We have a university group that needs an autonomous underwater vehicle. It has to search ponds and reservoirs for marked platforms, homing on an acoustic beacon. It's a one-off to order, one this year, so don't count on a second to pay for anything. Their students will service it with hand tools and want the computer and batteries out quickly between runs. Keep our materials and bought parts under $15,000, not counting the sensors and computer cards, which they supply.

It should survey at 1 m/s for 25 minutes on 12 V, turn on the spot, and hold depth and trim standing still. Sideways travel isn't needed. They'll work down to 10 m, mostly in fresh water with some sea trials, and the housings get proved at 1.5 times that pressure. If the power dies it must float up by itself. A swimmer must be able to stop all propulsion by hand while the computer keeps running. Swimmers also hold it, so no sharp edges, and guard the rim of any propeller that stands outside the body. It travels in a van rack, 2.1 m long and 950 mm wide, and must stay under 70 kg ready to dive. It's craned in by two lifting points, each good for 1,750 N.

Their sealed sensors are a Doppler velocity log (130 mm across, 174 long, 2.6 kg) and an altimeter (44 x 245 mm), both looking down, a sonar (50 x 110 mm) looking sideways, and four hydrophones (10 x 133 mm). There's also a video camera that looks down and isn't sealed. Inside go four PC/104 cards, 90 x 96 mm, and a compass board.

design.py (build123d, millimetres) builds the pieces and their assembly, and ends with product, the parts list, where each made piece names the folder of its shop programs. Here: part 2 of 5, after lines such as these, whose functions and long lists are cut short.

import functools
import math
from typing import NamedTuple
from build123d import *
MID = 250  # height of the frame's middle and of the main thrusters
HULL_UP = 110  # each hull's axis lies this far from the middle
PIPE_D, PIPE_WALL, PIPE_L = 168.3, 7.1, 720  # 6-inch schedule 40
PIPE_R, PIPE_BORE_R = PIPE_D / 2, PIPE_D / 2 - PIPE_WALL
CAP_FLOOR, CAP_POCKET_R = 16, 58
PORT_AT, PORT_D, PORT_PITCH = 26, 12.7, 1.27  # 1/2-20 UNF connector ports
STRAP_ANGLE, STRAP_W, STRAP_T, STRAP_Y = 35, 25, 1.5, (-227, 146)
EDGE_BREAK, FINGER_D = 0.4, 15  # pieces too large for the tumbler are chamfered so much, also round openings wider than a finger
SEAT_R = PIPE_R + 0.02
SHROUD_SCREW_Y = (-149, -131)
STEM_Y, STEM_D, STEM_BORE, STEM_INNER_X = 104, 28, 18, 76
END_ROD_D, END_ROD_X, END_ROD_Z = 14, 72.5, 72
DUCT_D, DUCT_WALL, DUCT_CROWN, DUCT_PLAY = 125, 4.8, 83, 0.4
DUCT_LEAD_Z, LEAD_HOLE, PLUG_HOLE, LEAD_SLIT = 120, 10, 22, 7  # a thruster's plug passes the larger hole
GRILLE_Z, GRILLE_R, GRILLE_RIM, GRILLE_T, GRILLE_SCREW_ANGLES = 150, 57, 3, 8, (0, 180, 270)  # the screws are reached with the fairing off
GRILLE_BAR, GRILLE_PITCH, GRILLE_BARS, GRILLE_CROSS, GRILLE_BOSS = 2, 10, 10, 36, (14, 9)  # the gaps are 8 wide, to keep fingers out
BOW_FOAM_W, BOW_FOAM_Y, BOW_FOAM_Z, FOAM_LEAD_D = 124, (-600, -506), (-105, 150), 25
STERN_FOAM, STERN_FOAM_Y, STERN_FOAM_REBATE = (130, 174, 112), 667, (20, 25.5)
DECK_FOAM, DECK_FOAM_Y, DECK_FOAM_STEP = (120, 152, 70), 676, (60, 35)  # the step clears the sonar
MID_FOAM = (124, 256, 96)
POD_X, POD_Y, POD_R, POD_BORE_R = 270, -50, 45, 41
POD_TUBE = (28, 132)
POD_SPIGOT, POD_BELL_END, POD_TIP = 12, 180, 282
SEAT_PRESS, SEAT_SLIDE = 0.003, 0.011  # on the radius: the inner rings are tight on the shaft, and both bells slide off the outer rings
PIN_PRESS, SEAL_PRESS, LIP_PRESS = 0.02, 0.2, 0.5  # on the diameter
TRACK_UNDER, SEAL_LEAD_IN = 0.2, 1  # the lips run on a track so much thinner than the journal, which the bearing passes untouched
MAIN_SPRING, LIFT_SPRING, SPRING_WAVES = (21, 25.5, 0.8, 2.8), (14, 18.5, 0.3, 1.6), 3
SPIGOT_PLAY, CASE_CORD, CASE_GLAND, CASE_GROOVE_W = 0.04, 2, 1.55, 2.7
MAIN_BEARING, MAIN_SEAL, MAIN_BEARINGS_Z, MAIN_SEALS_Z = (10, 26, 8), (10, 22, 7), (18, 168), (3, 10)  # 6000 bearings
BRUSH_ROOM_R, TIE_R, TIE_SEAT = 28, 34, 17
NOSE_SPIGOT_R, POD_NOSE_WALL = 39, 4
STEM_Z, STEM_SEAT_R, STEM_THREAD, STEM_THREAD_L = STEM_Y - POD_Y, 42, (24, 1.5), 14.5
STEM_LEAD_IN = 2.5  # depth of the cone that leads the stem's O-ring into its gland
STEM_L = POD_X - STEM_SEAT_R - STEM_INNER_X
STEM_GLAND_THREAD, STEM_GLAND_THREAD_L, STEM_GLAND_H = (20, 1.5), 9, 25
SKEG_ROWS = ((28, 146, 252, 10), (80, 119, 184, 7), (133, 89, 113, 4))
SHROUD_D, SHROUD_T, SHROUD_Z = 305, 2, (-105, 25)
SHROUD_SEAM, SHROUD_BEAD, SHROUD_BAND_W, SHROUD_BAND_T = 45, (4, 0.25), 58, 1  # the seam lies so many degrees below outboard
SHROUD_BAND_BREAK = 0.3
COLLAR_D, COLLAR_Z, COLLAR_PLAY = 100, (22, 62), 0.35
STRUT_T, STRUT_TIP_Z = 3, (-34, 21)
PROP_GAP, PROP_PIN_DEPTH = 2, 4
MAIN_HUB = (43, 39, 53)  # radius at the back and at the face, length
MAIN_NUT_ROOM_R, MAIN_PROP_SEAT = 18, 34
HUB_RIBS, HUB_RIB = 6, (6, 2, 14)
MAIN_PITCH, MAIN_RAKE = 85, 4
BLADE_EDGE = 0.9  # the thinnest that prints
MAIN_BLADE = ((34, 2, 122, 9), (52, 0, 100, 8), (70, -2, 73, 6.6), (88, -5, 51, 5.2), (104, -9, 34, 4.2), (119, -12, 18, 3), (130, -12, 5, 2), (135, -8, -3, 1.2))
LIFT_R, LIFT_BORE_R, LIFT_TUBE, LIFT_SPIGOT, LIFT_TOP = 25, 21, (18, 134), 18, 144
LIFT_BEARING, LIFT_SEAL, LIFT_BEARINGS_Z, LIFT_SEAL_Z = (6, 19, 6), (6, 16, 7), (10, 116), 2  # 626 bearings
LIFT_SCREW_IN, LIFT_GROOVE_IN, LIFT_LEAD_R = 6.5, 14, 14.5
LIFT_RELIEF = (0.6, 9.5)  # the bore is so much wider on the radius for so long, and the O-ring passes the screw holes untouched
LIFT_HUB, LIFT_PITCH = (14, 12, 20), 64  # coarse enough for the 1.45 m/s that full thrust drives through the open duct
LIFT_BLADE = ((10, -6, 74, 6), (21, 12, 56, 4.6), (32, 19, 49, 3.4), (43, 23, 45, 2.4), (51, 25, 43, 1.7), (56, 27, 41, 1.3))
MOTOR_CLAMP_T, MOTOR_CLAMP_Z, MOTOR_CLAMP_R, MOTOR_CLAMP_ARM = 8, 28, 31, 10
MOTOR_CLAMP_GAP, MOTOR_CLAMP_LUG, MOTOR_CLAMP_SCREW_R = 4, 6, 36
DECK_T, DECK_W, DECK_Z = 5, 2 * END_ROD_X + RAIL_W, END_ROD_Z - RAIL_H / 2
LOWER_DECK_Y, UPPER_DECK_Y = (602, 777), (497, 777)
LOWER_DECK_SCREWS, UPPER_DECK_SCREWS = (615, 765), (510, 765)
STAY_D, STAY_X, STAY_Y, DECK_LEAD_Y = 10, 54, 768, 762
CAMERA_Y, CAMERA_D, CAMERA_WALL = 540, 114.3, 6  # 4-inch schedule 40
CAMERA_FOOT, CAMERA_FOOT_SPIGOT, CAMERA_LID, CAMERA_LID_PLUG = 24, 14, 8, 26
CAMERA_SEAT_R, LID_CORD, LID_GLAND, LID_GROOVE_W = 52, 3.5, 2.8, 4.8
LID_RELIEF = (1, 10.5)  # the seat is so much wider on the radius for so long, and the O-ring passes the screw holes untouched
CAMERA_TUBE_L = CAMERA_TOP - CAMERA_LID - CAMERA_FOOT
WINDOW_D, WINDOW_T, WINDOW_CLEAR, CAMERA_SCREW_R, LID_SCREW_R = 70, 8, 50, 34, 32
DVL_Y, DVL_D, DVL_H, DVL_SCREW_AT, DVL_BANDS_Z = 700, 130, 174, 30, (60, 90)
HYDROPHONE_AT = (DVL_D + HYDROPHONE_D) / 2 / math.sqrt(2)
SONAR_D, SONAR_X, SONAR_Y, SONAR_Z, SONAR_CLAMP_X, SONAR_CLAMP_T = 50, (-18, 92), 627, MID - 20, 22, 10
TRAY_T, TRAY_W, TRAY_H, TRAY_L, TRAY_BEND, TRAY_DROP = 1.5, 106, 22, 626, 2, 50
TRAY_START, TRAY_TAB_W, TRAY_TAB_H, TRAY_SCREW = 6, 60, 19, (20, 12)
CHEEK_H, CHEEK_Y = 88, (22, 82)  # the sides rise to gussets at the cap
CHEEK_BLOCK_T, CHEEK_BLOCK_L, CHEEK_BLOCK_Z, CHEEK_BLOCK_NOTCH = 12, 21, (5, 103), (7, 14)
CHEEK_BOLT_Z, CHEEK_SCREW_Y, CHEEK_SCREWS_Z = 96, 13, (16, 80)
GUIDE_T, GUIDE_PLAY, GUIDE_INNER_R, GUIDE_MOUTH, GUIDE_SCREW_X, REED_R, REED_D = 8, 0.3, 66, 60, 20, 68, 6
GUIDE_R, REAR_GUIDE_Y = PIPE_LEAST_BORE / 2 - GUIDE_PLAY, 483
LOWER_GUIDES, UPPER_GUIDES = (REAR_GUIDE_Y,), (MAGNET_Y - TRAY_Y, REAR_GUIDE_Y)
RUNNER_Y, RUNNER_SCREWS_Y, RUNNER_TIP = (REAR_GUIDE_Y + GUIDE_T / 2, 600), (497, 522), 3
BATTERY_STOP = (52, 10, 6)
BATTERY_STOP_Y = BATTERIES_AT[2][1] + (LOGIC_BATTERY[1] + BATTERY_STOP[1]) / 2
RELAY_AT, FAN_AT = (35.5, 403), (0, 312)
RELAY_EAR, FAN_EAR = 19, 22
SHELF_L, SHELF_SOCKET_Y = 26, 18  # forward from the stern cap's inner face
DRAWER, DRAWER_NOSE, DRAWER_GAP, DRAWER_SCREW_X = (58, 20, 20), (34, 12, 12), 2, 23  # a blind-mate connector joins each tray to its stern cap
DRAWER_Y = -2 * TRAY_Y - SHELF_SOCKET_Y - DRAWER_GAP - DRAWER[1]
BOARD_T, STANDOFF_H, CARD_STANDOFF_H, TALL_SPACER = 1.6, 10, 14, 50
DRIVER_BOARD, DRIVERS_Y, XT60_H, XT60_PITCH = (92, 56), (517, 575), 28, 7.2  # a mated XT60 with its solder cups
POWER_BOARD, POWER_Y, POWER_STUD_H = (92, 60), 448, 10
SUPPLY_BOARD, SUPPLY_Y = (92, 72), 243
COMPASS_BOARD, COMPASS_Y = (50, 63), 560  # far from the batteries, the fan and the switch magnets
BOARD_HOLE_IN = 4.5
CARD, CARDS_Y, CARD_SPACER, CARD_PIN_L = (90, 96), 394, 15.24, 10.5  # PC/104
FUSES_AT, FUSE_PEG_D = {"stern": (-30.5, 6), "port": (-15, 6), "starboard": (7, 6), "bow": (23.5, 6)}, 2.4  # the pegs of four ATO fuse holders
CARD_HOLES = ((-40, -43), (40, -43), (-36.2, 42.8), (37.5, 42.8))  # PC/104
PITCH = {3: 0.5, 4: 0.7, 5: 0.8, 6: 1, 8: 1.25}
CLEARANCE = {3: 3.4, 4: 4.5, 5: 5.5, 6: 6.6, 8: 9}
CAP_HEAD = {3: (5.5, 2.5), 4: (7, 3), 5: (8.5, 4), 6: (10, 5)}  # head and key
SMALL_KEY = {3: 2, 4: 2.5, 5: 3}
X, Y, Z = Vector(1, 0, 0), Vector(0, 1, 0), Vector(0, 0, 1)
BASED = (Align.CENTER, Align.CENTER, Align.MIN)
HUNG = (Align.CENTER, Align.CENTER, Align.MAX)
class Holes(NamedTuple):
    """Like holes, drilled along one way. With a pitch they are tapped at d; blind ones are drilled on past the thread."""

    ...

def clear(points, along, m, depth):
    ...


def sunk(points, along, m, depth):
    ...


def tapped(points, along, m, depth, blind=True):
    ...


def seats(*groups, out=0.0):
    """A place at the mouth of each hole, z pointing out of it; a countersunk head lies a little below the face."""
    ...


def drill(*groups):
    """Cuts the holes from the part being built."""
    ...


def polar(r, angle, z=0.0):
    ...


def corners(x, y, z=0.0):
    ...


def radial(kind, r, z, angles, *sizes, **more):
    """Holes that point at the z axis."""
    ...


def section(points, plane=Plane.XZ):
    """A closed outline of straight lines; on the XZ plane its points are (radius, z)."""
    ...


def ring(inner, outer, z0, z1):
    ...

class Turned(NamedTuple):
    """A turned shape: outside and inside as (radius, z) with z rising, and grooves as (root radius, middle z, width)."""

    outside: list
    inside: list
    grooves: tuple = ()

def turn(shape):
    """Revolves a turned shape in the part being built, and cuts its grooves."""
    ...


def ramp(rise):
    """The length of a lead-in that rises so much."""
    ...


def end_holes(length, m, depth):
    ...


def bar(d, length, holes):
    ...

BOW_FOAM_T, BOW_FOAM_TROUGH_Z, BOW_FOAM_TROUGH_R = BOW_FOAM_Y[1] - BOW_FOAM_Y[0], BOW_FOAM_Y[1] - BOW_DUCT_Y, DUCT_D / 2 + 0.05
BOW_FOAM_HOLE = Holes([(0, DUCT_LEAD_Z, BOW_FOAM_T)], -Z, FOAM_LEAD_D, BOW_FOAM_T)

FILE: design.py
def make_bow_foam():
    """A rigid closed-cell float, hollowed to lie against the duct."""
    with BuildPart() as foam:
        with Locations((0, BOW_FOAM_Z[0])):
            Box(BOW_FOAM_W, BOW_FOAM_Z[1] - BOW_FOAM_Z[0], BOW_FOAM_T, align=(Align.CENTER, Align.MIN, Align.MIN))
        with Locations((0, 0, BOW_FOAM_TROUGH_Z)):
            Cylinder(BOW_FOAM_TROUGH_R, 4 * HULL_UP, rotation=(90, 0, 0), mode=Mode.SUBTRACT)
        drill(BOW_FOAM_HOLE)
    return foam.part


def make_stern_foam():
    """The stringers bear on its rebates when a hand leans on the cover."""
    (width, length, height), (wide, deep) = STERN_FOAM, STERN_FOAM_REBATE
    with BuildPart() as foam:
        Box(width, length, height, align=BASED)
        with Locations(*[(s * width / 2, 0, height - deep) for s in (1, -1)]):
            Box(2 * wide, length, deep, align=BASED, mode=Mode.SUBTRACT)
    return foam.part


def make_deck_foam():
    """Hangs under the upper deck, over the sensors' leads."""
    (width, length, height), (long, deep) = DECK_FOAM, DECK_FOAM_STEP
    with BuildPart() as foam:
        Box(width, length, height, align=HUNG)
        with Locations((0, -length / 2, -height)):
            Box(width, 2 * long, deep, align=BASED, mode=Mode.SUBTRACT)
    return foam.part


def make_mid_foam():
    """A block that is shut in between the hulls, a saddle and the thruster bay. Aft of the bay the frame stays open, so that a hand reaches the leads."""
    with BuildPart() as foam:
        Box(*MID_FOAM)
        with Locations((0, 0, HULL_UP), (0, 0, -HULL_UP)):
            Cylinder(SEAT_R, PIPE_L, rotation=(90, 0, 0), mode=Mode.SUBTRACT)
    return foam.part


# ---------------------------------------------------------------- Main thrusters
def case_groove(bore_r, z):
    return (bore_r - CASE_GLAND, z, CASE_GROOVE_W)


def seal_bore(seal, floor, mouth):
    """The bore for lip seals, with a lead-in that their rubber cases ride over."""
    r = seal[1] / 2
    return [(r, floor), (r, mouth - SEAL_LEAD_IN), (r + SEAL_LEAD_IN / ramp(1), mouth)]


def case_tube(r, bore_r, span):
    """A motor's tube, with a lead-in for the O-ring at each end."""
    return Turned([(r, span[0]), (r, span[1])], [(bore_r + 0.5, span[0]), (bore_r, span[0] + 1.5), (bore_r, span[1] - 1.5), (bore_r + 0.5, span[1])])


MAGNET_TUBE_SHAPE = case_tube(POD_R, POD_BORE_R, POD_TUBE)


def make_magnet_tube():
    with BuildPart() as tube:
        turn(MAGNET_TUBE_SHAPE)
    return tube.part


POD_SPIGOT_R, DRIVE_BELL_END, BRUSH_BELL_START = POD_BORE_R - SPIGOT_PLAY, POD_TUBE[0] + POD_SPIGOT, POD_TUBE[1] - POD_SPIGOT
MAIN_SEAT_R, MAIN_SEAT_ENDS = MAIN_BEARING[1] / 2 + SEAT_SLIDE, [z + MAIN_BEARING[2] for z in MAIN_BEARINGS_Z]
DRIVE_BELL_SHAPE = Turned(
    [(POD_R - 1, 0), (POD_R, 1), (POD_R, POD_TUBE[0]), (POD_SPIGOT_R, POD_TUBE[0]), (POD_SPIGOT_R, DRIVE_BELL_END - 1.5), (POD_SPIGOT_R - 0.6, DRIVE_BELL_END)],
    [(7, 0), (7, MAIN_SEALS_Z[0]), *seal_bore(MAIN_SEAL, MAIN_SEALS_Z[0], MAIN_BEARINGS_Z[0]), (MAIN_SEAT_R, MAIN_BEARINGS_Z[0]),
     (MAIN_SEAT_R, MAIN_SEAT_ENDS[0] - 0.5), (MAIN_SEAT_R + 0.5, MAIN_SEAT_ENDS[0]), (BRUSH_ROOM_R, MAIN_SEAT_ENDS[0]), (BRUSH_ROOM_R, DRIVE_BELL_END)],
    [case_groove(POD_BORE_R, POD_TUBE[0] + 5.5)],
)
TIE_HOLES = clear([(0, s * TIE_R, 0) for s in (1, -1)], Z, 5, DRIVE_BELL_END)
TIE_POCKETS = Holes(TIE_HOLES.points, Z, 11, TIE_SEAT, flat=True)


def make_drive_bell():
    """Holds two lip seals, put in from the inside, and slides over the front bearing."""
    with BuildPart() as bell:
        turn(DRIVE_BELL_SHAPE)
        drill(TIE_HOLES, TIE_POCKETS)
    return bell.part


BRUSH_BELL_END = POD_BELL_END + POD_SPIGOT
MAIN_SPRING_FLOOR = MAIN_SEAT_ENDS[1] + MAIN_SPRING[3]
BRUSH_BELL_SHAPE = Turned(
    [(POD_SPIGOT_R - 0.6, BRUSH_BELL_START), (POD_SPIGOT_R, BRUSH_BELL_START + 1.5), (POD_SPIGOT_R, POD_TUBE[1]), (POD_R, POD_TUBE[1]), (POD_R, POD_BELL_END),
     (NOSE_SPIGOT_R, POD_BELL_END), (NOSE_SPIGOT_R, BRUSH_BELL_END - 1), (NOSE_SPIGOT_R - 1, BRUSH_BELL_END)],
    [(BRUSH_ROOM_R, BRUSH_BELL_START), (BRUSH_ROOM_R, MAIN_BEARINGS_Z[1]), (MAIN_SEAT_R + 0.5, MAIN_BEARINGS_Z[1]), (MAIN_SEAT_R, MAIN_BEARINGS_Z[1] + 0.5),
     (MAIN_SEAT_R, MAIN_SPRING_FLOOR), (10, MAIN_SPRING_FLOOR), (10, POD_BELL_END), (0, POD_BELL_END), (0, BRUSH_BELL_END)],
    [case_groove(POD_BORE_R, POD_TUBE[1] - 5.5)],
)
STEM_NECK_R, STEM_NECK_W, STEM_GLAND_D = 10.8, 3, 24.75
STEM_MOUTH_R, STEM_COLLAR_R, STEM_GLAND_L = STEM_GLAND_D / 2 + STEM_LEAD_IN / ramp(1), 12.3, STEM_LEAD_IN + STEM_NECK_W
POD_NOSE_SCREW_Z = POD_BELL_END + POD_SPIGOT / 2
BRUSH_BELL_TIE_HOLES = tapped([(0, s * TIE_R, BRUSH_BELL_START) for s in (1, -1)], Z, 5, 18)
BRUSH_BELL_NOSE_HOLES = radial(tapped, NOSE_SPIGOT_R, POD_NOSE_SCREW_Z, (90, 270), 4, 9)
STEM_PORT = [
    Holes([(-POD_R, 0, STEM_Z)], X, STEM_D + 2, POD_R - STEM_SEAT_R, flat=True),
    Holes([(-STEM_SEAT_R, 0, STEM_Z)], X, STEM_THREAD[0], STEM_SEAT_R - BRUSH_ROOM_R + 4, STEM_THREAD[1]),
    Holes([(-STEM_SEAT_R, 0, STEM_Z)], X, STEM_GLAND_D, STEM_GLAND_L, flat=True),
]


def make_brush_bell():
    """Holds the rear bearing; the stem screws into its side and brings the lead to the brushes."""
    with BuildPart() as bell:
        turn(BRUSH_BELL_SHAPE)
        drill(BRUSH_BELL_TIE_HOLES, *BRUSH_BELL_NOSE_HOLES, *STEM_PORT)
        with Locations(*seats(STEM_PORT[2])):
            Cone(STEM_GLAND_D / 2, STEM_MOUTH_R, STEM_LEAD_IN, align=HUNG, mode=Mode.SUBTRACT)
    return bell.part


STEM_SHAPE = Turned(
    [(STEM_D / 2 - 0.7, 0), (STEM_D / 2, 0.7), (STEM_D / 2, STEM_L), (STEM_COLLAR_R, STEM_L), (STEM_COLLAR_R, STEM_L + STEM_LEAD_IN),
     (STEM_THREAD[0] / 2, STEM_L + STEM_LEAD_IN), (STEM_THREAD[0] / 2, STEM_L + STEM_THREAD_L - 1.2), (STEM_THREAD[0] / 2 - 1.2, STEM_L + STEM_THREAD_L)],
    [(STEM_BORE / 2, 0), (STEM_BORE / 2, STEM_L + STEM_THREAD_L)],
    [(STEM_NECK_R, STEM_L + STEM_LEAD_IN + STEM_NECK_W / 2, STEM_NECK_W)],
)
STEM_GLAND_HOLE = Holes([(0, 0, 0)], Z, STEM_GLAND_THREAD[0], STEM_GLAND_THREAD_L + 2, STEM_GLAND_THREAD[1], blind=True)


def make_stem():
    """An O-ring lies in the thread's relief, and the collar behind it pushes it down the port's cone.

    The short thread is twice as strong as the neck, and the shroud block keeps the pod from turning on it.
    """
    with BuildPart() as stem:
        turn(STEM_SHAPE)
        drill(STEM_GLAND_HOLE)
    return stem.part


class Shaft(NamedTuple):
    """A motor shaft: nut thread, propeller seat, seal track, journals, and the bright bar between them that carries the armature."""

    bar: float
    journal: float
    seat: float
    thread: int
    tip: float
    neck: tuple
    shoulders: tuple
    end: float
    pin: float
    armature_pin_z: float
    bearing_z: float

    @property
    def land(self):
        """From the thread to the front shoulder. Each step is a ramp, so that neither a lip nor the bearing meets an edge."""
        seat, track, journal = self.seat / 2, (self.journal - TRACK_UNDER) / 2, self.journal / 2 + SEAT_PRESS
        start, journal_z = max(self.thread / 2, seat - 0.5), self.bearing_z - 0.5
        return [(start, self.neck[1]), (seat, self.neck[1] + ramp(seat - start)), (seat, -ramp(track - seat)), (track, 0),
                (track, journal_z - ramp(journal - track)), (journal, journal_z), (journal, self.shoulders[0])]

    @property
    def shape(self):
        t, j = self.thread / 2, self.journal / 2 + SEAT_PRESS
        step = [(t, self.neck[1])] if self.land[0][0] > t else []
        outside = [(t - PITCH[self.thread] * 0.8, self.tip), (t, self.tip + PITCH[self.thread] * 0.8), *step, *self.land,
                   (self.bar / 2, self.shoulders[0]), (self.bar / 2, self.shoulders[1]), (j, self.shoulders[1]), (j, self.end - 0.5), (j - 0.5, self.end)]
        return Turned(outside, [(0, self.tip), (0, self.end)], [(t - PITCH[self.thread] * 0.7, sum(self.neck) / 2, self.neck[1] - self.neck[0])])

    @property
    def holes(self):
        """The propeller's pin hole, which the lips pass, is countersunk; then the armature's."""
        return [Holes([(d / 2, 0, z)], -X, self.pin - PIN_PRESS, d, sink=sink, reamed=True)
                for d, z, sink in ((self.seat, -PROP_GAP - PROP_PIN_DEPTH, self.pin + 1), (self.bar, self.armature_pin_z, 0))]

    @property
    def far_mouth(self):
        return Holes([(-self.seat / 2, 0, -PROP_GAP - PROP_PIN_DEPTH)], X, self.pin - 0.2, 1, sink=self.pin + 1)


# The main propeller has a 3/8-inch seat
MAIN_SHAFT = Shaft(12, MAIN_BEARING[0], 9.5, 8, -50, (-35, -32), (MAIN_SEAT_ENDS[0], MAIN_BEARINGS_Z[1]), MAIN_SEAT_ENDS[1], 3, 33, MAIN_BEARINGS_Z[0])
LIFT_SEAT_ENDS = [z + LIFT_BEARING[2] for z in LIFT_BEARINGS_Z]
LIFT_SHAFT = Shaft(8, LIFT_BEARING[0], 5.2, 5, -31, (-21, -19), (LIFT_SEAT_ENDS[0], LIFT_BEARINGS_Z[1]), LIFT_SEAT_ENDS[1], 2, 41, LIFT_BEARINGS_Z[0])
MAIN_PIN_L, LIFT_PIN_L = 24, 14


def motor_shaft(sizes):
    with BuildPart() as shaft:
        turn(sizes.shape)
        drill(*sizes.holes, sizes.far_mouth)
    return shaft.part


def make_main_shaft():
    return motor_shaft(MAIN_SHAFT)


POD_NOSE_WAIST, POD_NOSE_BORE_R = BRUSH_BELL_END + 2, NOSE_SPIGOT_R + 0.25
POD_NOSE_HOLES = radial(clear, POD_R, POD_NOSE_SCREW_Z, (90, 270), 4, POD_R - NOSE_SPIGOT_R + 1)


def make_pod_nose():
    """The pod's bullet end with its skeg."""
    with BuildPart() as nose:
        for x, trailing, leading, thick in SKEG_ROWS:
            with BuildSketch(Plane.YZ.offset(x)):
                with Locations((0, (trailing + leading) / 2)):
                    Ellipse((leading - trailing) / 2, thick / 2, rotation=90)
        loft()
        with Locations((0, 0, POD_BELL_END)):
            Cylinder(POD_R + 0.4, POD_BELL_END, align=HUNG, mode=Mode.SUBTRACT)
        for r, tip, mode in ((POD_R, POD_TIP, Mode.ADD), (POD_NOSE_BORE_R, POD_TIP - POD_NOSE_WALL, Mode.SUBTRACT)):
            with BuildSketch(Plane.XZ):
                with Locations((0, POD_NOSE_WAIST)):
                    Ellipse(r, tip - POD_NOSE_WAIST)
                    Rectangle(r, POD_TIP, align=(Align.MIN, Align.MIN), mode=Mode.INTERSECT)
                    Rectangle(r, POD_NOSE_WAIST - POD_BELL_END, align=(Align.MIN, Align.MAX))
            revolve(axis=Axis.Z, revolution_arc=360, mode=mode)
        drill(*POD_NOSE_HOLES)
    return nose.part


def make_pod_foam():
    """Fills the bullet end, where a bubble would shrink with the depth and spoil the trim."""
    with BuildPart() as foam:
        with BuildSketch(Plane.XZ):
            with Locations((0, POD_NOSE_WAIST)):
                Ellipse(POD_NOSE_BORE_R, POD_TIP - POD_NOSE_WALL - POD_NOSE_WAIST)
                Rectangle(POD_R, POD_TIP, align=(Align.MIN, Align.MIN), mode=Mode.INTERSECT)
        revolve(axis=Axis.Z)
    return foam.part


def blade(rows, pitch, z, rake):
    """A helical blade, lofted through lens sections that are fine at both edges, as it runs both ways. z: the height of its root at angle 0."""
    def helix_height(p):
        return z - pitch * math.degrees(math.atan2(p.Y, p.X)) / 360 + (p.length - rows[0][0]) * math.tan(math.radians(rake))

    sections = []
    for r, first, last, thick in rows:
        start, chord = polar(r, first), polar(r, last) - polar(r, first)
        stations = [(start + chord * k / 8, BLADE_EDGE + (thick - BLADE_EDGE) * k * (8 - k) / 16) for k in range(9)]
        face, back = [Edge.make_spline([p + Z * (helix_height(p) + s * t / 2) for p, t in stations], parameters=list(range(9))) for s in (1, -1)]
        edges = [Edge.make_three_point_arc(face @ end, (face @ end + back @ end) / 2 + chord.normalized() * BLADE_EDGE * (end - 0.5), back @ end) for end in (0, 1)]
        sections.append(Face(Wire([face, edges[1], back, edges[0]])))
    with BuildPart() as part:
        loft(sections)
    return part.part


def propeller(hub, one_blade, count, shaft, pin_l):
    """The hub's back is at z = 0; its slot takes the drive pin."""
    with BuildPart() as prop:
        Cone(*hub, align=BASED)
        fillet(prop.edges().filter_by(GeomType.CIRCLE).sort_by(Axis.Z)[-1], hub[1] / 12)
        with PolarLocations(0, count):
            add(one_blade)
        Cylinder(shaft.seat / 2 + 0.15, hub[2], align=BASED, mode=Mode.SUBTRACT)
        Box(pin_l + 2, shaft.pin + 0.3, PROP_PIN_DEPTH + shaft.pin / 2, align=BASED, mode=Mode.SUBTRACT)
    return prop.part


def make_main_propeller():
    """Two swept, weed-shedding blades. At standstill they take 2 N m at 1,000 rpm, and push with 108 N."""
    body = propeller(MAIN_HUB, blade(MAIN_BLADE, MAIN_PITCH, 44, MAIN_RAKE), 2, MAIN_SHAFT, MAIN_PIN_L)
    with BuildPart() as prop:
        add(body)
        with Locations((0, 0, MAIN_PROP_SEAT)):
            Cylinder(MAIN_NUT_ROOM_R, MAIN_HUB[2], align=BASED, mode=Mode.SUBTRACT)
            with PolarLocations(MAIN_NUT_ROOM_R + 0.5, HUB_RIBS):
                Box(*HUB_RIB, align=(Align.MAX, Align.CENTER, Align.MIN))
        revolve(ring(MAIN_NUT_ROOM_R + 4, MAIN_HUB[1] - 4, 0, MAIN_HUB[2] - 6), Axis.Z, mode=Mode.SUBTRACT)
    return prop.part


SHROUD_HOLES = clear([(SHROUD_T - SHROUD_D / 2 + 0.1, 0, y - POD_Y) for y in SHROUD_SCREW_Y], -X, 5, SHROUD_T + 1)


def make_shroud():
    """A rolled strip with a welded seam."""
    with BuildPart() as shroud:
        revolve(ring(SHROUD_D / 2 - SHROUD_T, SHROUD_D / 2, *SHROUD_Z), Axis.Z)
        chamfer(shroud.edges().filter_by(GeomType.CIRCLE), EDGE_BREAK)
        with BuildSketch(Plane.XY.offset(SHROUD_Z[0] + EDGE_BREAK)):
            with PolarLocations(SHROUD_D / 2 - SHROUD_T, 1, SHROUD_SEAM):
                Rectangle(2 * SHROUD_BEAD[1], SHROUD_BEAD[0])
        extrude(amount=SHROUD_Z[1] - SHROUD_Z[0] - 2 * EDGE_BREAK)
        drill(SHROUD_HOLES)
    return shroud.part


def make_starboard_shroud():
    port = make_shroud()
    with BuildPart() as shroud:
        add(port)
        mirror(about=Plane.XZ, mode=Mode.REPLACE)
    return shroud.part


SHROUD_BAND_R, SHROUD_BAND_Z = SHROUD_D / 2 + 0.05, (SHROUD_Z[1] - SHROUD_BAND_W, SHROUD_Z[1])


def make_shroud_band():
    """Doubles the ring where the struts are welded in."""
    with BuildPart() as band:
        revolve(ring(SHROUD_BAND_R, SHROUD_BAND_R + SHROUD_BAND_T, *SHROUD_BAND_Z), Axis.Z)
        chamfer(band.edges().filter_by(GeomType.CIRCLE), SHROUD_BAND_BREAK)
    return band.part


COLLAR_SHAPE = case_tube(COLLAR_D / 2, POD_R + COLLAR_PLAY, COLLAR_Z)
COLLAR_HOLES = radial(tapped, COLLAR_D / 2, sum(COLLAR_Z) / 2, range(45, 360, 90), 4, 6, blind=False)


def make_shroud_collar():
    with BuildPart() as collar:
        turn(COLLAR_SHAPE)
        drill(*COLLAR_HOLES)
    return collar.part


def strut_outline():
    inner, outer = COLLAR_D / 2, SHROUD_D / 2 - SHROUD_T - 0.01
    with BuildSketch() as outline:
        Polygon((inner, COLLAR_Z[0] + 2), (outer, STRUT_TIP_Z[0]), (outer, STRUT_TIP_Z[1]), (inner, COLLAR_Z[1] - 2), align=None)
    return outline.sketch


def make_strut():
    with BuildPart() as strut:
        extrude(strut_outline(), STRUT_T)
    return strut.part


# ---------------------------------------------------------------- Vertical thrusters
LIFT_SPIGOT_R, LIFT_SEAT_R = LIFT_BORE_R - SPIGOT_PLAY, LIFT_BEARING[1] / 2 + SEAT_SLIDE
LIFT_SCREW_ANGLES, LIFT_SCREWS_Z = (60, 180, 300), (LIFT_TUBE[0] + LIFT_SCREW_IN, LIFT_TUBE[1] - LIFT_SCREW_IN)
LIFT_RELIEF_R, LIFT_STEP_R, LIFT_STEP_L = LIFT_BORE_R + LIFT_RELIEF[0], LIFT_SPIGOT_R + LIFT_RELIEF[0], LIFT_RELIEF[1] - 0.3
LIFT_MOUTH = [(LIFT_RELIEF_R + 0.4, 0), (LIFT_RELIEF_R, 0.4), (LIFT_RELIEF_R, LIFT_RELIEF[1]), (LIFT_BORE_R, LIFT_RELIEF[1] + ramp(LIFT_RELIEF[0]))]
LIFT_TUBE_SHAPE = Turned([(LIFT_R, z) for z in LIFT_TUBE], [(r, LIFT_TUBE[0] + z) for r, z in LIFT_MOUTH] + [(r, LIFT_TUBE[1] - z) for r, z in LIFT_MOUTH[::-1]])
LIFT_PLUG = [(LIFT_STEP_R, 0), (LIFT_STEP_R, LIFT_STEP_L - 0.3), (LIFT_SPIGOT_R, LIFT_STEP_L + 0.3), (LIFT_SPIGOT_R, LIFT_SPIGOT - 1),
             (LIFT_SPIGOT_R - 0.4, LIFT_SPIGOT)]
LIFT_TUBE_HOLES = [h for z in LIFT_SCREWS_Z for h in radial(clear, LIFT_R, z, LIFT_SCREW_ANGLES, 3, LIFT_R - LIFT_BORE_R + 1)]


def make_lift_tube():
    """Of steel: it is the yoke that closes the magnets' flux."""
    with BuildPart() as tube:
        turn(LIFT_TUBE_SHAPE)
        drill(*LIFT_TUBE_HOLES)
    return tube.part


SEAL_BELL_END, LEAD_BELL_START = LIFT_TUBE[0] + LIFT_SPIGOT, LIFT_TUBE[1] - LIFT_SPIGOT
SEAL_BELL_SHAPE = Turned(
    [(LIFT_HUB[0], 0), (LIFT_R, 10), (LIFT_R, LIFT_TUBE[0]), *[(r, LIFT_TUBE[0] + z) for r, z in LIFT_PLUG]],
    [(6, 0), (6, LIFT_SEAL_Z), *seal_bore(LIFT_SEAL, LIFT_SEAL_Z, LIFT_BEARINGS_Z[0]), (LIFT_SEAT_R, LIFT_BEARINGS_Z[0]),
     (LIFT_SEAT_R, LIFT_SEAT_ENDS[0]), (LIFT_SEAT_R + 0.5, LIFT_SEAT_ENDS[0] + 1), (LIFT_SEAT_R + 0.5, SEAL_BELL_END)],
    [case_groove(LIFT_BORE_R, LIFT_TUBE[0] + LIFT_GROOVE_IN)],
)
SEAL_BELL_HOLES = radial(tapped, LIFT_STEP_R, LIFT_SCREWS_Z[0], LIFT_SCREW_ANGLES, 3, 7.5)


def make_seal_bell():
    with BuildPart() as bell:
        turn(SEAL_BELL_SHAPE)
        drill(*SEAL_BELL_HOLES)
    return bell.part


LIFT_SPRING_FLOOR = LIFT_SEAT_ENDS[1] + LIFT_SPRING[3]
LEAD_BELL_SHAPE = Turned(
    [*[(r, LIFT_TUBE[1] - z) for r, z in LIFT_PLUG[::-1]], (LIFT_R, LIFT_TUBE[1]), (LIFT_R, LIFT_TOP - 3), (LIFT_R - 3, LIFT_TOP)],
    [(LIFT_SEAT_R + 0.4, LEAD_BELL_START), (LIFT_SEAT_R, LEAD_BELL_START + 0.4), (LIFT_SEAT_R, LIFT_SPRING_FLOOR), (6.5, LIFT_SPRING_FLOOR),
     (6.5, LIFT_SEAT_ENDS[1] + 3), (0, LIFT_SEAT_ENDS[1] + 3), (0, LIFT_TOP)],
    [case_groove(LIFT_BORE_R, LIFT_TUBE[1] - LIFT_GROOVE_IN)],
)
LEAD_PORT = tapped([(LIFT_LEAD_R, 0, LIFT_TOP)], -Z, 8, 11)
LEAD_BELL_HOLES = [Holes(LEAD_PORT.points, -Z, LEAD_PORT.core, LIFT_TOP - LEAD_BELL_START), LEAD_PORT,
                   *radial(tapped, LIFT_STEP_R, LIFT_SCREWS_Z[1], LIFT_SCREW_ANGLES, 3, 7.5)]


def make_lead_bell():
    with BuildPart() as bell:
        turn(LEAD_BELL_SHAPE)
        drill(*LEAD_BELL_HOLES)
    return bell.part


def make_lift_shaft():
    return motor_shaft(LIFT_SHAFT)


def make_lift_propeller():
    """Three symmetric blades, which push alike both ways. In the open duct: 21 N for 0.24 N m at 2,060 rpm, and 13 N at the rated 0.15 N m."""
    return propeller(LIFT_HUB, blade(LIFT_BLADE, LIFT_PITCH, 16, 0), 3, LIFT_SHAFT, LIFT_PIN_L)


def add_slit_ring(bore_r):
    """In a sketch: a ring round a 50 mm case, open between two lugs at +y."""
    Circle(MOTOR_CLAMP_R)
    Rectangle(MOTOR_CLAMP_GAP + 2 * MOTOR_CLAMP_LUG, MOTOR_CLAMP_SCREW_R + 5, align=(Align.CENTER, Align.MIN))
    Circle(bore_r + 0.02, mode=Mode.SUBTRACT)
    Rectangle(MOTOR_CLAMP_GAP, 2 * MOTOR_CLAMP_R, align=(Align.CENTER, Align.MIN), mode=Mode.SUBTRACT)


def lug_holes(t):
    return [
        clear([(MOTOR_CLAMP_GAP / 2 + MOTOR_CLAMP_LUG, MOTOR_CLAMP_SCREW_R, t / 2)], -X, 4, MOTOR_CLAMP_LUG),
        tapped([(-MOTOR_CLAMP_GAP / 2, MOTOR_CLAMP_SCREW_R, t / 2)], -X, 4, MOTOR_CLAMP_LUG, blind=False),
    ]


MOTOR_CLAMP_REACH = DUCT_D / 2 - DUCT_WALL - 0.05


def motor_clamp_outline():
    with BuildSketch() as outline:
        Rectangle(DUCT_D, MOTOR_CLAMP_ARM)
        Circle(MOTOR_CLAMP_REACH, mode=Mode.INTERSECT)
        add_slit_ring(LIFT_R)
    return outline.sketch


MOTOR_CLAMP_HOLES = [*lug_holes(MOTOR_CLAMP_T), *radial(tapped, MOTOR_CLAMP_REACH, MOTOR_CLAMP_T / 2, (0, 180), 4, 13)]


def make_motor_clamp():
    """Holds the motor on the duct's axis; its arms tie the two posts together through the duct's wall."""
    with BuildPart() as clamp:
        extrude(motor_clamp_outline(), MOTOR_CLAMP_T)
        drill(*MOTOR_CLAMP_HOLES)
    return clamp.part


GRILLE_HOLES = radial(tapped, MOTOR_CLAMP_REACH, GRILLE_T / 2, GRILLE_SCREW_ANGLES, 4, 9)


def make_duct_grille():
    """Keeps fingers off a vertical propeller. Two cross bars stop the others from being parted, and three bosses reach the duct's wall."""
    with BuildPart() as grille:
        revolve(ring(GRILLE_R - GRILLE_RIM, GRILLE_R, 0, GRILLE_T), Axis.Z)
        with BuildSketch():
            with GridLocations(GRILLE_PITCH, GRILLE_PITCH, GRILLE_BARS, 1):
                Rectangle(GRILLE_BAR, DUCT_D)
            with GridLocations(GRILLE_CROSS, GRILLE_CROSS, 1, 2):
                Rectangle(DUCT_D, GRILLE_BAR)
            Circle(GRILLE_R - 1, mode=Mode.INTERSECT)
        extrude(amount=GRILLE_T)
        with BuildSketch():
            Rectangle(DUCT_D, GRILLE_BOSS[1])
            Rectangle(GRILLE_BOSS[1], DUCT_D, align=(Align.CENTER, Align.MAX))
            Circle(MOTOR_CLAMP_REACH, mode=Mode.INTERSECT)
            Circle(MOTOR_CLAMP_REACH - GRILLE_BOSS[0], mode=Mode.SUBTRACT)
        extrude(amount=GRILLE_T)
        drill(*GRILLE_HOLES)
    return grille.part


# ---------------------------------------------------------------- Stern sensors
SONAR_FOOT, SONAR_FOOT_W, SONAR_SCREW_AT = SONAR_Z - (MID - DECK_Z + DECK_T), 44, 14
HYDROPHONES_AT = [(x, DVL_Y + y) for x, y, _ in corners(HYDROPHONE_AT, HYDROPHONE_AT)]
LID_SCREWS_AT = [polar(LID_SCREW_R, a) for a in (90, 210, 330)]


def deck_outline(span, windows):
    """The decks keep the vehicle's x and y. windows: (x, y, diameter)."""
    with BuildSketch() as outline:
        with Locations((0, sum(span) / 2)):
            RectangleRounded(DECK_W, span[1] - span[0], 4)
        for x, y, d in windows:
            with Locations((x, y)):
                Circle(d / 2, mode=Mode.SUBTRACT)
    return outline.sketch


def lower_deck_outline():
    return deck_outline(LOWER_DECK_Y, [(0, DVL_Y, 44), *[(x, y, LEAD_HOLE) for x, y in HYDROPHONES_AT]])


def upper_deck_outline():
    """The stern thruster's lead is laid into its hole through a slit."""
    deck = deck_outline(UPPER_DECK_Y, [(0, CAMERA_Y, 36), (0, STERN_FOAM_Y - 40, 66), (0, STERN_FOAM_Y + 40, 66), (0, DECK_LEAD_Y, LEAD_HOLE)])
    with BuildSketch() as outline:
        add(deck)
        with Locations((0, DECK_LEAD_Y)):
            Rectangle(LEAD_SLIT, DECK_W, align=(Align.CENTER, Align.MIN), mode=Mode.SUBTRACT)
    return outline.sketch


def deck_rail_holes(stations):
    return tapped([(s * END_ROD_X, y, DECK_T) for y in stations for s in (1, -1)], -Z, 4, DECK_T, blind=False)


DVL_HOLES = clear([(x, DVL_Y + y, DECK_T) for x, y, _ in corners(DVL_SCREW_AT, DVL_SCREW_AT)], -Z, 5, DECK_T)
SONAR_FOOT_HOLES = sunk([(SONAR_CLAMP_X + SONAR_CLAMP_T / 2, SONAR_Y + s * SONAR_SCREW_AT, 0) for s in (1, -1)], Z, 4, DECK_T)
LOWER_STAY_HOLES = clear([(s * STAY_X, STAY_Y, 0) for s in (1, -1)], Z, 4, DECK_T)
UPPER_STAY_HOLES = clear([(s * STAY_X, STAY_Y, DECK_T) for s in (1, -1)], -Z, 4, DECK_T)
DECK_CAMERA_HOLES = clear([p + Vector(0, CAMERA_Y, DECK_T) for p in LID_SCREWS_AT], -Z, 5, DECK_T)
LOWER_DECK_HOLES = [deck_rail_holes(LOWER_DECK_SCREWS), DVL_HOLES, SONAR_FOOT_HOLES, LOWER_STAY_HOLES]
UPPER_DECK_HOLES = [deck_rail_holes(UPPER_DECK_SCREWS), DECK_CAMERA_HOLES, UPPER_STAY_HOLES]


def make_lower_deck():
    with BuildPart() as deck:
        extrude(lower_deck_outline(), DECK_T)
        drill(*LOWER_DECK_HOLES)
    return deck.part


def make_upper_deck():
    with BuildPart() as deck:
        extrude(upper_deck_outline(), DECK_T)
        drill(*UPPER_DECK_HOLES)
    return deck.part

STAY_L = 2 * (DECK_Z - DECK_T)
STAY_HOLES = end_holes(STAY_L, 4, 13)


def make_deck_stay():
    return bar(STAY_D, STAY_L, STAY_HOLES)


def sonar_clamp_outline():
    with BuildSketch() as outline:
        Rectangle(SONAR_FOOT_W, SONAR_FOOT, align=(Align.CENTER, Align.MAX))
        add_slit_ring(SONAR_D / 2)
    return outline.sketch


SONAR_CLAMP_HOLES = [*lug_holes(SONAR_CLAMP_T), tapped([(s * SONAR_SCREW_AT, -SONAR_FOOT, SONAR_CLAMP_T / 2) for s in (1, -1)], Y, 4, 9)]


def make_sonar_clamp():
    with BuildPart() as clamp:
        extrude(sonar_clamp_outline(), SONAR_CLAMP_T)
        drill(*SONAR_CLAMP_HOLES)
    return clamp.part


CAMERA_R, CAMERA_BORE_R, LID_SCREW_IN = CAMERA_D / 2, CAMERA_D / 2 - CAMERA_WALL, 7
CAMERA_TUBE_HOLES = radial(clear, CAMERA_R, CAMERA_TUBE_L - LID_SCREW_IN, (30, 150, 270), 4, CAMERA_WALL + 1)
CAMERA_SEATS_Z = (CAMERA_FOOT_SPIGOT + 1, CAMERA_TUBE_L - CAMERA_LID_PLUG - 1)
LID_RELIEF_R = CAMERA_SEAT_R + LID_RELIEF[0]
CAMERA_TUBE_SHAPE = Turned(
    [(CAMERA_R, 0), (CAMERA_R, CAMERA_TUBE_L)],
    [(CAMERA_SEAT_R + 0.5, 0), (CAMERA_SEAT_R, 0.5), (CAMERA_SEAT_R, CAMERA_SEATS_Z[0]), *[(CAMERA_BORE_R, z) for z in CAMERA_SEATS_Z],
     (CAMERA_SEAT_R, CAMERA_SEATS_Z[1]), (CAMERA_SEAT_R, CAMERA_TUBE_L - LID_RELIEF[1] - ramp(LID_RELIEF[0])),
     (LID_RELIEF_R, CAMERA_TUBE_L - LID_RELIEF[1]), (LID_RELIEF_R, CAMERA_TUBE_L - 0.6), (LID_RELIEF_R + 0.6, CAMERA_TUBE_L)],
)


def make_camera_tube():
    """Pipe, bored round at both ends for the foot and the lid."""
    with BuildPart() as tube:
        turn(CAMERA_TUBE_SHAPE)
        drill(*CAMERA_TUBE_HOLES)
    return tube.part


CAMERA_PLUG_R, CAMERA_FOOT_H, WINDOW_SEAT = CAMERA_SEAT_R - 0.08, CAMERA_FOOT + CAMERA_FOOT_SPIGOT, WINDOW_T + 2
CAMERA_FOOT_SHAPE = Turned(
    [(CAMERA_R - 2, 0), (CAMERA_R, 2), (CAMERA_R, CAMERA_FOOT), (CAMERA_PLUG_R, CAMERA_FOOT), (CAMERA_PLUG_R, CAMERA_FOOT_H - 1),
     (CAMERA_PLUG_R - 1, CAMERA_FOOT_H)],
    [(WINDOW_D / 2 + 1.1, 0), (WINDOW_D / 2 + 0.1, 1), (WINDOW_D / 2 + 0.1, WINDOW_SEAT), (WINDOW_CLEAR / 2, WINDOW_SEAT), (WINDOW_CLEAR / 2, CAMERA_FOOT_H)],
)
CAMERA_FOOT_HOLES = tapped([(s * CAMERA_SCREW_R, 0, CAMERA_FOOT_H) for s in (1, -1)], -Z, 4, 11)


def make_camera_foot():
    """Cemented into the tube; the water presses the window onto its bed of sealant."""
    with BuildPart() as foot:
        turn(CAMERA_FOOT_SHAPE)
        drill(CAMERA_FOOT_HOLES)
    return foot.part


LID_H, LID_STEP_R, LID_STEP_Z = CAMERA_LID + CAMERA_LID_PLUG, CAMERA_PLUG_R + LID_RELIEF[0], CAMERA_LID + LID_RELIEF[1]
LID_SHAPE = Turned(
    [(CAMERA_R - 0.5, 0), (CAMERA_R, 0.5), (CAMERA_R, CAMERA_LID), (LID_STEP_R, CAMERA_LID), (LID_STEP_R, LID_STEP_Z - 0.5),
     (CAMERA_PLUG_R, LID_STEP_Z + 0.5), (CAMERA_PLUG_R, LID_H - 2), (CAMERA_PLUG_R - 0.7, LID_H)],
    [(0, 0), (0, CAP_FLOOR), (15, CAP_FLOOR), (15, LID_H)],
    [(CAMERA_SEAT_R - LID_GLAND, LID_H - 6.5, LID_GROOVE_W)],
)
LID_HOLES = [
    Holes([(0, 0, 0)], Z, PORT_D, CAP_FLOOR, PORT_PITCH),
    tapped([(p.X, -p.Y, 0) for p in LID_SCREWS_AT], Z, 5, 13),
    *radial(tapped, LID_STEP_R, CAMERA_LID + LID_SCREW_IN, (-30, -150, -270), 4, 13),
]


def make_camera_lid():
    with BuildPart() as lid:
        turn(LID_SHAPE)
        drill(*LID_HOLES)
    return lid.part


# ---------------------------------------------------------------- Trays and boards
def board_holes(size, y=0.0):
    return [(a, y + b) for a, b, _ in corners(size[0] / 2 - BOARD_HOLE_IN, size[1] / 2 - BOARD_HOLE_IN)]


def floor_holes(points, d):
    return Holes([(x, y, TRAY_T) for x, y in points], -Z, d, TRAY_T)


def drawer_holes(y):
    return clear([(s * DRAWER_SCREW_X, y, 0) for s in (1, -1)], Z, 4, TRAY_T)


def guide_holes(stations):
    return floor_holes([(s * GUIDE_SCREW_X, y) for y in stations for s in (1, -1)], CLEARANCE[4])


STANDOFF_HOLE, CLINCH_HOLE = 4.2, 5.4
TRAY_TAB_HOLES = clear([(s * TRAY_SCREW[0], TRAY_T, -TRAY_SCREW[1]) for s in (1, -1)], -Y, 4, TRAY_T)
CHEEK_HOLES = [clear([(s * TRAY_W / 2, CHEEK_SCREW_Y, z) for z in CHEEK_SCREWS_Z], -s * X, 5, TRAY_T) for s in (1, -1)]
TRAY_RUNNER_HOLES = floor_holes([(0, y) for y in RUNNER_SCREWS_Y], CLEARANCE[4])
TRAY_STOP_HOLES = clear([(s * GUIDE_SCREW_X, BATTERY_STOP_Y, 0) for s in (1, -1)], Z, 4, TRAY_T)
LOWER_STANDOFFS = [p for y in DRIVERS_Y for p in board_holes(DRIVER_BOARD, y)] + board_holes(POWER_BOARD, POWER_Y)
UPPER_STANDOFFS = board_holes(COMPASS_BOARD, COMPASS_Y) + board_holes(SUPPLY_BOARD, SUPPLY_Y)
CARD_STANDOFFS = [(x, CARDS_Y + y) for x, y in CARD_HOLES]
LOWER_CLINCHES = [(RELAY_AT[0], RELAY_AT[1] - RELAY_EAR)]
UPPER_CLINCHES = [(FAN_AT[0] + s * FAN_EAR, FAN_AT[1] + s * FAN_EAR) for s in (1, -1)]
BATTERY_TRAY_HOLES = [guide_holes(LOWER_GUIDES), TRAY_STOP_HOLES, floor_holes(LOWER_STANDOFFS, STANDOFF_HOLE), floor_holes(LOWER_CLINCHES, CLINCH_HOLE)]
COMPUTER_TRAY_HOLES = [guide_holes(UPPER_GUIDES), floor_holes(UPPER_STANDOFFS + CARD_STANDOFFS, STANDOFF_HOLE), floor_holes(UPPER_CLINCHES, CLINCH_HOLE)]


def add_tab(length):
    """A strip of floor with a tab folded down at y = 0, by which it is screwed to a cap."""
    outline = section([(0, -TRAY_TAB_H), (TRAY_T, -TRAY_TAB_H), (TRAY_T, 0), (length, 0), (length, TRAY_T), (0, TRAY_T)], Plane.YZ)
    for corner, radius in (((0, 0, TRAY_T), TRAY_BEND + TRAY_T), ((0, TRAY_T, 0), TRAY_BEND)):
        outline = outline.fillet_2d(radius, [outline.vertices().sort_by_distance(corner)[0]])
    extrude(outline, TRAY_TAB_W / 2, both=True)


CHEEK = [(TRAY_START, TRAY_H), (CHEEK_Y[1], TRAY_H), (CHEEK_Y[0], CHEEK_H), (TRAY_START, CHEEK_H)]


def tray(holes):
    """A channel that hangs on the bow cap, and comes out with it. The gussets pull on the cap's rim and the tab pushes on it, 108 lower."""
    with BuildPart() as part:
        with BuildSketch(Plane.XZ.offset(-TRAY_START)):
            RectangleRounded(TRAY_W, 2 * TRAY_H, TRAY_BEND + TRAY_T, align=(Align.CENTER, Align.MIN))
            offset(amount=-TRAY_T, mode=Mode.SUBTRACT)
            Rectangle(TRAY_W, TRAY_H, align=(Align.CENTER, Align.MIN), mode=Mode.INTERSECT)
        extrude(amount=TRAY_START - TRAY_L)
        for s in (1, -1):
            extrude(section(CHEEK, Plane.YZ.offset(s * TRAY_W / 2)), TRAY_T, dir=-s * X)
        add_tab(TRAY_START)
        drill(TRAY_TAB_HOLES, *CHEEK_HOLES, TRAY_RUNNER_HOLES, drawer_holes(DRAWER_Y), *holes)
    return part.part


def make_battery_tray():
    return tray(BATTERY_TRAY_HOLES)


def make_computer_tray():
    return tray(COMPUTER_TRAY_HOLES)


def cheek_block_outline():
    """x runs aft from the cap, and y up from the tray's underside."""
    with BuildSketch() as outline:
        with Locations((0, CHEEK_BLOCK_Z[0])):
            Rectangle(CHEEK_BLOCK_L, CHEEK_BLOCK_Z[1] - CHEEK_BLOCK_Z[0], align=Align.MIN)
        with Locations((CHEEK_BLOCK_L, CHEEK_BLOCK_Z[1])):
            Rectangle(*CHEEK_BLOCK_NOTCH, align=Align.MAX, mode=Mode.SUBTRACT)
    return outline.sketch


CHEEK_BOLT_SEAT = CHEEK_BLOCK_L - CHEEK_BLOCK_NOTCH[0]
CHEEK_BOLT_HOLE = clear([(CHEEK_BOLT_SEAT, CHEEK_BOLT_Z, CHEEK_BLOCK_T / 2)], -X, 5, CHEEK_BOLT_SEAT)
CHEEK_BLOCK_HOLES = [CHEEK_BOLT_HOLE, tapped([(CHEEK_SCREW_Y, z, CHEEK_BLOCK_T) for z in CHEEK_SCREWS_Z], -Z, 5, CHEEK_BLOCK_T, blind=False)]


def make_cheek_block():
    """Ties a tray's gusset to the cap; the batteries stand against it."""
    with BuildPart() as block:
        extrude(cheek_block_outline(), CHEEK_BLOCK_T)
        drill(*CHEEK_BLOCK_HOLES)
    return block.part


def runner_outline():
    """x runs aft from the cap, and y up from the tray's underside."""
    with BuildSketch() as outline:
        keel = TRAY_DROP - GUIDE_R + 0.1
        Polygon((RUNNER_Y[0], keel), (RUNNER_SCREWS_Y[0], keel), (RUNNER_Y[1], -RUNNER_TIP), (RUNNER_Y[1], 0), (RUNNER_Y[0], 0), align=None)
    return outline.sketch


RUNNER_HOLES = tapped([(y, 0, GUIDE_T / 2) for y in RUNNER_SCREWS_Y], -Y, 4, 12)


def make_tray_runner():
    """A ramp under the tray's tail, which lifts the rear guide into the hull's mouth."""
    with BuildPart() as runner:
        extrude(runner_outline(), GUIDE_T)
        drill(RUNNER_HOLES)
    return runner.part


def battery_stop_outline():
    with BuildSketch() as outline:
        RectangleRounded(*BATTERY_STOP[:2], 1)
    return outline.sketch


BATTERY_STOP_HOLES = tapped([(s * GUIDE_SCREW_X, 0, 0) for s in (1, -1)], Z, 4, BATTERY_STOP[2], blind=False)


def make_battery_stop():
    """Keeps the row of batteries off the power board."""
    with BuildPart() as stop:
        extrude(battery_stop_outline(), BATTERY_STOP[2])
        drill(BATTERY_STOP_HOLES)
    return stop.part


def make_socket_shelf():
    """Holds the drawer socket on the stern cap, level with the tray."""
    with BuildPart() as shelf:
        add_tab(SHELF_L)
        drill(TRAY_TAB_HOLES, drawer_holes(SHELF_SOCKET_Y))
    return shelf.part


REEDS_AT = [polar(REED_R, 90 - s * STRAP_ANGLE) for s in (1, -1)]


def guide_outline():
    with BuildSketch() as outline:
        Circle(GUIDE_R)
        with BuildSketch(mode=Mode.SUBTRACT):
            Circle(GUIDE_INNER_R)
            with Locations((0, -TRAY_DROP)):
                Rectangle(PIPE_D, PIPE_D, align=(Align.CENTER, Align.MIN), mode=Mode.INTERSECT)
                RectangleRounded(TRAY_W + 2 * GUIDE_PLAY, 2 * TRAY_H, TRAY_BEND + TRAY_T, align=(Align.CENTER, Align.MIN))
            Rectangle(GUIDE_MOUTH, PIPE_R, align=(Align.CENTER, Align.MIN))
            with Locations(*REEDS_AT):
                Circle(REED_D + 1, mode=Mode.SUBTRACT)
    return outline.sketch


GUIDE_HOLES = [
    tapped([(s * GUIDE_SCREW_X, -TRAY_DROP, GUIDE_T / 2) for s in (1, -1)], -Y, 4, 12),
    tapped([p + Z * GUIDE_T for p in REEDS_AT], -Z, REED_D, GUIDE_T, blind=False),
]


def make_tray_guide():
    """Slides in the hull's bore; the foremost holds the reed switches under the wall."""
    with BuildPart() as guide:
        extrude(guide_outline(), GUIDE_T)
        drill(*GUIDE_HOLES)
    return guide.part


def bare_board(size, holes, pegs=()):
    with BuildPart() as board:
        with BuildSketch():
            Rectangle(*size)
            with Locations(*holes):
                Circle(1.6, mode=Mode.SUBTRACT)
            for at in pegs:
                with Locations(at):
                    Circle(FUSE_PEG_D / 2, mode=Mode.SUBTRACT)
        extrude(amount=BOARD_T)
    return board.part


def make_driver_board():
    """One reversing PWM channel, with a shunt that measures the motor's current."""
    return bare_board(DRIVER_BOARD, board_holes(DRIVER_BOARD))


def make_power_board():
    """Fuses the four drivers, and charges their capacitors before it lets the relay close."""
    return bare_board(POWER_BOARD, board_holes(POWER_BOARD), FUSES_AT.values())


def make_supply_board():
    """The logic battery's cut-off, the 5 V converter, the motor controller with its RS-232 port, and the stop loop."""
    return bare_board(SUPPLY_BOARD, board_holes(SUPPLY_BOARD))


# ---------------------------------------------------------------- Standard parts
def cut_socket(key, top, depth):
    extrude(Plane.XY.offset(top) * Face(Wire.make_polygon([polar(key / math.sqrt(3), a) for a in range(0, 360, 60)])), -depth, mode=Mode.SUBTRACT)


def hexagon(across, z=0.0):
    return Face(Wire.make_polygon([polar(across / math.sqrt(3), a, z) for a in range(0, 360, 60)]))


def shank(m, length, top=0.0):
    return [(0, -length), (0.38 * m, -length), (m / 2, 0.12 * m - length), (m / 2, top)]


@functools.cache
def cap_screw(m, length):
    head, key = CAP_HEAD[m]
    with BuildPart() as screw:
        revolve(section([*shank(m, length), (head / 2, 0), (head / 2, 0.9 * m), (head / 2 - 0.1 * m, m), (0, m)]), Axis.Z)
        cut_socket(key, m, 0.55 * m)
    return screw.part


@functools.cache
def button_screw(m, length):
    with BuildPart() as screw:
        with BuildSketch(Plane.XZ):
            with BuildLine():
                Polyline((0.39 * m, 0.55 * m), (0, 0.55 * m), *shank(m, length), (0.95 * m, 0), (0.95 * m, 0.08 * m))
                ThreePointArc((0.95 * m, 0.08 * m), (0.71 * m, 0.37 * m), (0.39 * m, 0.55 * m))
            make_face()
        revolve(axis=Axis.Z)
        cut_socket(SMALL_KEY[m], 0.55 * m, 0.35 * m)
    return screw.part


@functools.cache
def sunk_screw(m, length):
    with BuildPart() as screw:
        revolve(section([*shank(m, length, -0.62 * m), (1.12 * m, 0), (0, 0)]), Axis.Z)
        cut_socket(SMALL_KEY[m], 0, 0.44 * m)
    return screw.part


@functools.cache
def set_screw(m, length):
    with BuildPart() as screw:
        revolve(section([*shank(m, length), (0, 0)]), Axis.Z)
        cut_socket(m / 2, 0, 0.39 * length)
    return screw.part


@functools.cache
def sleeve(bore, outside, length):
    """Washers, bearing rings, standoffs and bushes."""
    with BuildPart() as part:
        revolve(ring(bore / 2, outside / 2, 0, length), Axis.Z)
    return part.part


def inner_ring(bore, outside, width):
    return sleeve(bore, bore + 0.32 * (outside - bore), width)


def outer_ring(bore, outside, width):
    return sleeve(bore + 0.32 * (outside - bore) + 0.6, outside, width)


def lock_nut(m, across, hex_h, height):
    with BuildPart() as nut:
        extrude(hexagon(across), hex_h)
        Cylinder(0.47 * across, height, align=BASED)
        Cylinder(m / 2, height, align=BASED, mode=Mode.SUBTRACT)
    return nut.part


def hex_nut(m, across, height):
    with BuildPart() as nut:
        extrude(hexagon(across), height)
        Cylinder(m / 2, height, align=BASED, mode=Mode.SUBTRACT)
    return nut.part


def hex_screw(m, length, across, head):
    with BuildPart() as screw:
        revolve(section([*shank(m, length), (0, 0)]), Axis.Z)
        extrude(hexagon(across), head)
    return screw.part


def stud(m, length):
    with BuildPart() as rod:
        revolve(section([*shank(m, length), (0, 0)]), Axis.Z)
    return rod.part


def dowel(d, length):
    with BuildPart() as pin:
        Cylinder(d / 2, length, align=BASED)
        chamfer(pin.edges().filter_by(GeomType.CIRCLE), d / 10)
    return pin.part


@functools.cache
def o_ring(bore, cord):
    with BuildPart() as seal:
        Torus((bore + cord) / 2, cord / 2)
    return seal.part


def lip_seal(shaft, outside, width):
    """The lip faces the water, toward -z."""
    r, big = shaft / 2, (outside + SEAL_PRESS) / 2
    with BuildPart() as seal:
        revolve(section([(big, 0), (big, width), (r + 0.8, width), (r + 0.8, 3.2), (r - LIP_PRESS / 2, 2), (r + 0.8, 0.8), (r + 2, 0.8), (r + 2, width - 1.5),
                         (big - 1.3, width - 1.5), (big - 1.3, 0)]), Axis.Z)
    return seal.part


def wave_spring(bore, outside, strip, height):
    """Its crests stand 0.15 into the faces that it presses on."""
    swing, angles = (height - strip) / 2 + 0.15, range(0, 360, 10)
    rims = [Edge.make_spline([polar(d / 2, a, (height - strip) / 2 + swing * math.cos(math.radians(SPRING_WAVES * a))) for a in angles],
                             periodic=True, parameters=list(range(len(angles) + 1))) for d in (bore, outside)]
    with BuildPart() as spring:
        add(Solid.extrude(Face.make_surface_from_curves(*rims), Z * strip))
    return spring.part


def make_clinch_nut():
    with BuildPart() as nut:
        revolve(section([(2, -0.9), (CLINCH_HOLE / 2, -0.9), (CLINCH_HOLE / 2, 0), (3.95, 0), (3.95, 2), (2, 2)]), Axis.Z)
    return nut.part


def grommet(hole, lip):
    with BuildPart() as part:
        revolve(ring(LEAD_SLIT / 2, hole / 2 + 0.35, -DECK_T, 0), Axis.Z)
        revolve(ring(LEAD_SLIT / 2, hole / 2 + lip, 0, 1.5), Axis.Z)
    return part.part


def edge_strip(slot, thick):
    """A rubber channel that lines a cable slot."""
    with BuildPart() as strip:
        for z, grow, height in ((0, 0.4, thick), (-1, 5, 1), (thick, 5, 1)):
            with BuildSketch(Plane.XY.offset(z)):
                SlotOverall(*[size + grow for size in slot])
                SlotOverall(*[size - 3 for size in slot], mode=Mode.SUBTRACT)
            extrude(amount=height)
    return strip.part


SPACER_STUD, SPACER_THREAD = 6, 7


def hex_spacer(length):
    with BuildPart() as spacer:
        extrude(hexagon(5.5), length)
        Cylinder(1.5, SPACER_STUD, align=HUNG)
        drill(Holes([(0, 0, length)], -Z, 3, SPACER_THREAD))
    return spacer.part


# ---------------------------------------------------------------- Bought units
class Motor(NamedTuple):
    """A frameless brushed motor: radii of its parts, and their spans along the shaft."""

    case_r: float
    core_r: float
    core: tuple
    winding_r: float
    winding: tuple
    commutator_r: float
    commutator: tuple
    hub_r: float
    hub_start: float
    carrier_r: float
    shaft: Shaft


MAIN_MOTOR = Motor(POD_BORE_R - 0.05, 29, (47, 113), 24, (38, 123), 13, (128, 146), 9, 29, BRUSH_ROOM_R - 0.6, MAIN_SHAFT)
LIFT_MOTOR = Motor(LIFT_BORE_R - 0.05, 15, (50, 92), 13, (45, 97), 10, (99, 111), 6, 37, 18.5, LIFT_SHAFT)
MAIN_TERMINAL, LIFT_TERMINAL = (-24, 0, STEM_Z), (LIFT_LEAD_R, 0, LIFT_MOTOR.commutator[1])


def motor_field(m):
    """The magnet ring, with the brush plate and two brush boxes on a carrier. It slides off over the rear bearing."""
    (plate, top), gap = m.commutator, 0.6
    with BuildPart() as field:
        revolve(ring(m.core_r + gap, m.case_r, *m.core), Axis.Z)
        revolve(ring(m.carrier_r - 1.5, m.core_r + 4, m.core[1], m.core[1] + 2), Axis.Z)
        revolve(ring(m.carrier_r - 1.5, m.carrier_r, m.core[1], plate + 2), Axis.Z)
        revolve(ring(m.commutator_r + 1, m.carrier_r, plate, plate + 2), Axis.Z)
        with PolarLocations(m.commutator_r + 0.05, 2), Locations((0, 0, plate + 2)):
            Box(m.carrier_r - m.commutator_r - 1.5, m.commutator_r * 0.9, top - plate - 2, align=(Align.MIN, Align.CENTER, Align.MIN))
    return field.part


def make_main_field():
    magnets = motor_field(MAIN_MOTOR)
    with BuildPart() as field:
        add(magnets)
        with Locations((MAIN_TERMINAL[0], 0, MAIN_MOTOR.commutator[1])):
            Box(9, 11, STEM_Z + 5 - MAIN_MOTOR.commutator[1], align=(Align.MIN, Align.CENTER, Align.MIN))
        drill(Holes(TIE_HOLES.points, Z, 6.5, POD_BELL_END))
    return field.part


def armature(m):
    with BuildPart() as rotor:
        bore = m.shaft.bar / 2 + 0.02
        for r, span in ((m.hub_r, (m.hub_start, m.commutator[1])), (m.winding_r, m.winding), (m.core_r, m.core), (m.commutator_r, m.commutator)):
            revolve(ring(bore, r, *span), Axis.Z)
        with PolarLocations(m.core_r, 12), Locations((0, 0, m.core[0])):
            Box(3, 2, m.core[1] - m.core[0], align=BASED, mode=Mode.SUBTRACT)
        drill(Holes([(m.hub_r, 0, m.shaft.armature_pin_z)], -X, m.shaft.pin, 2 * m.hub_r))
    return rotor.part
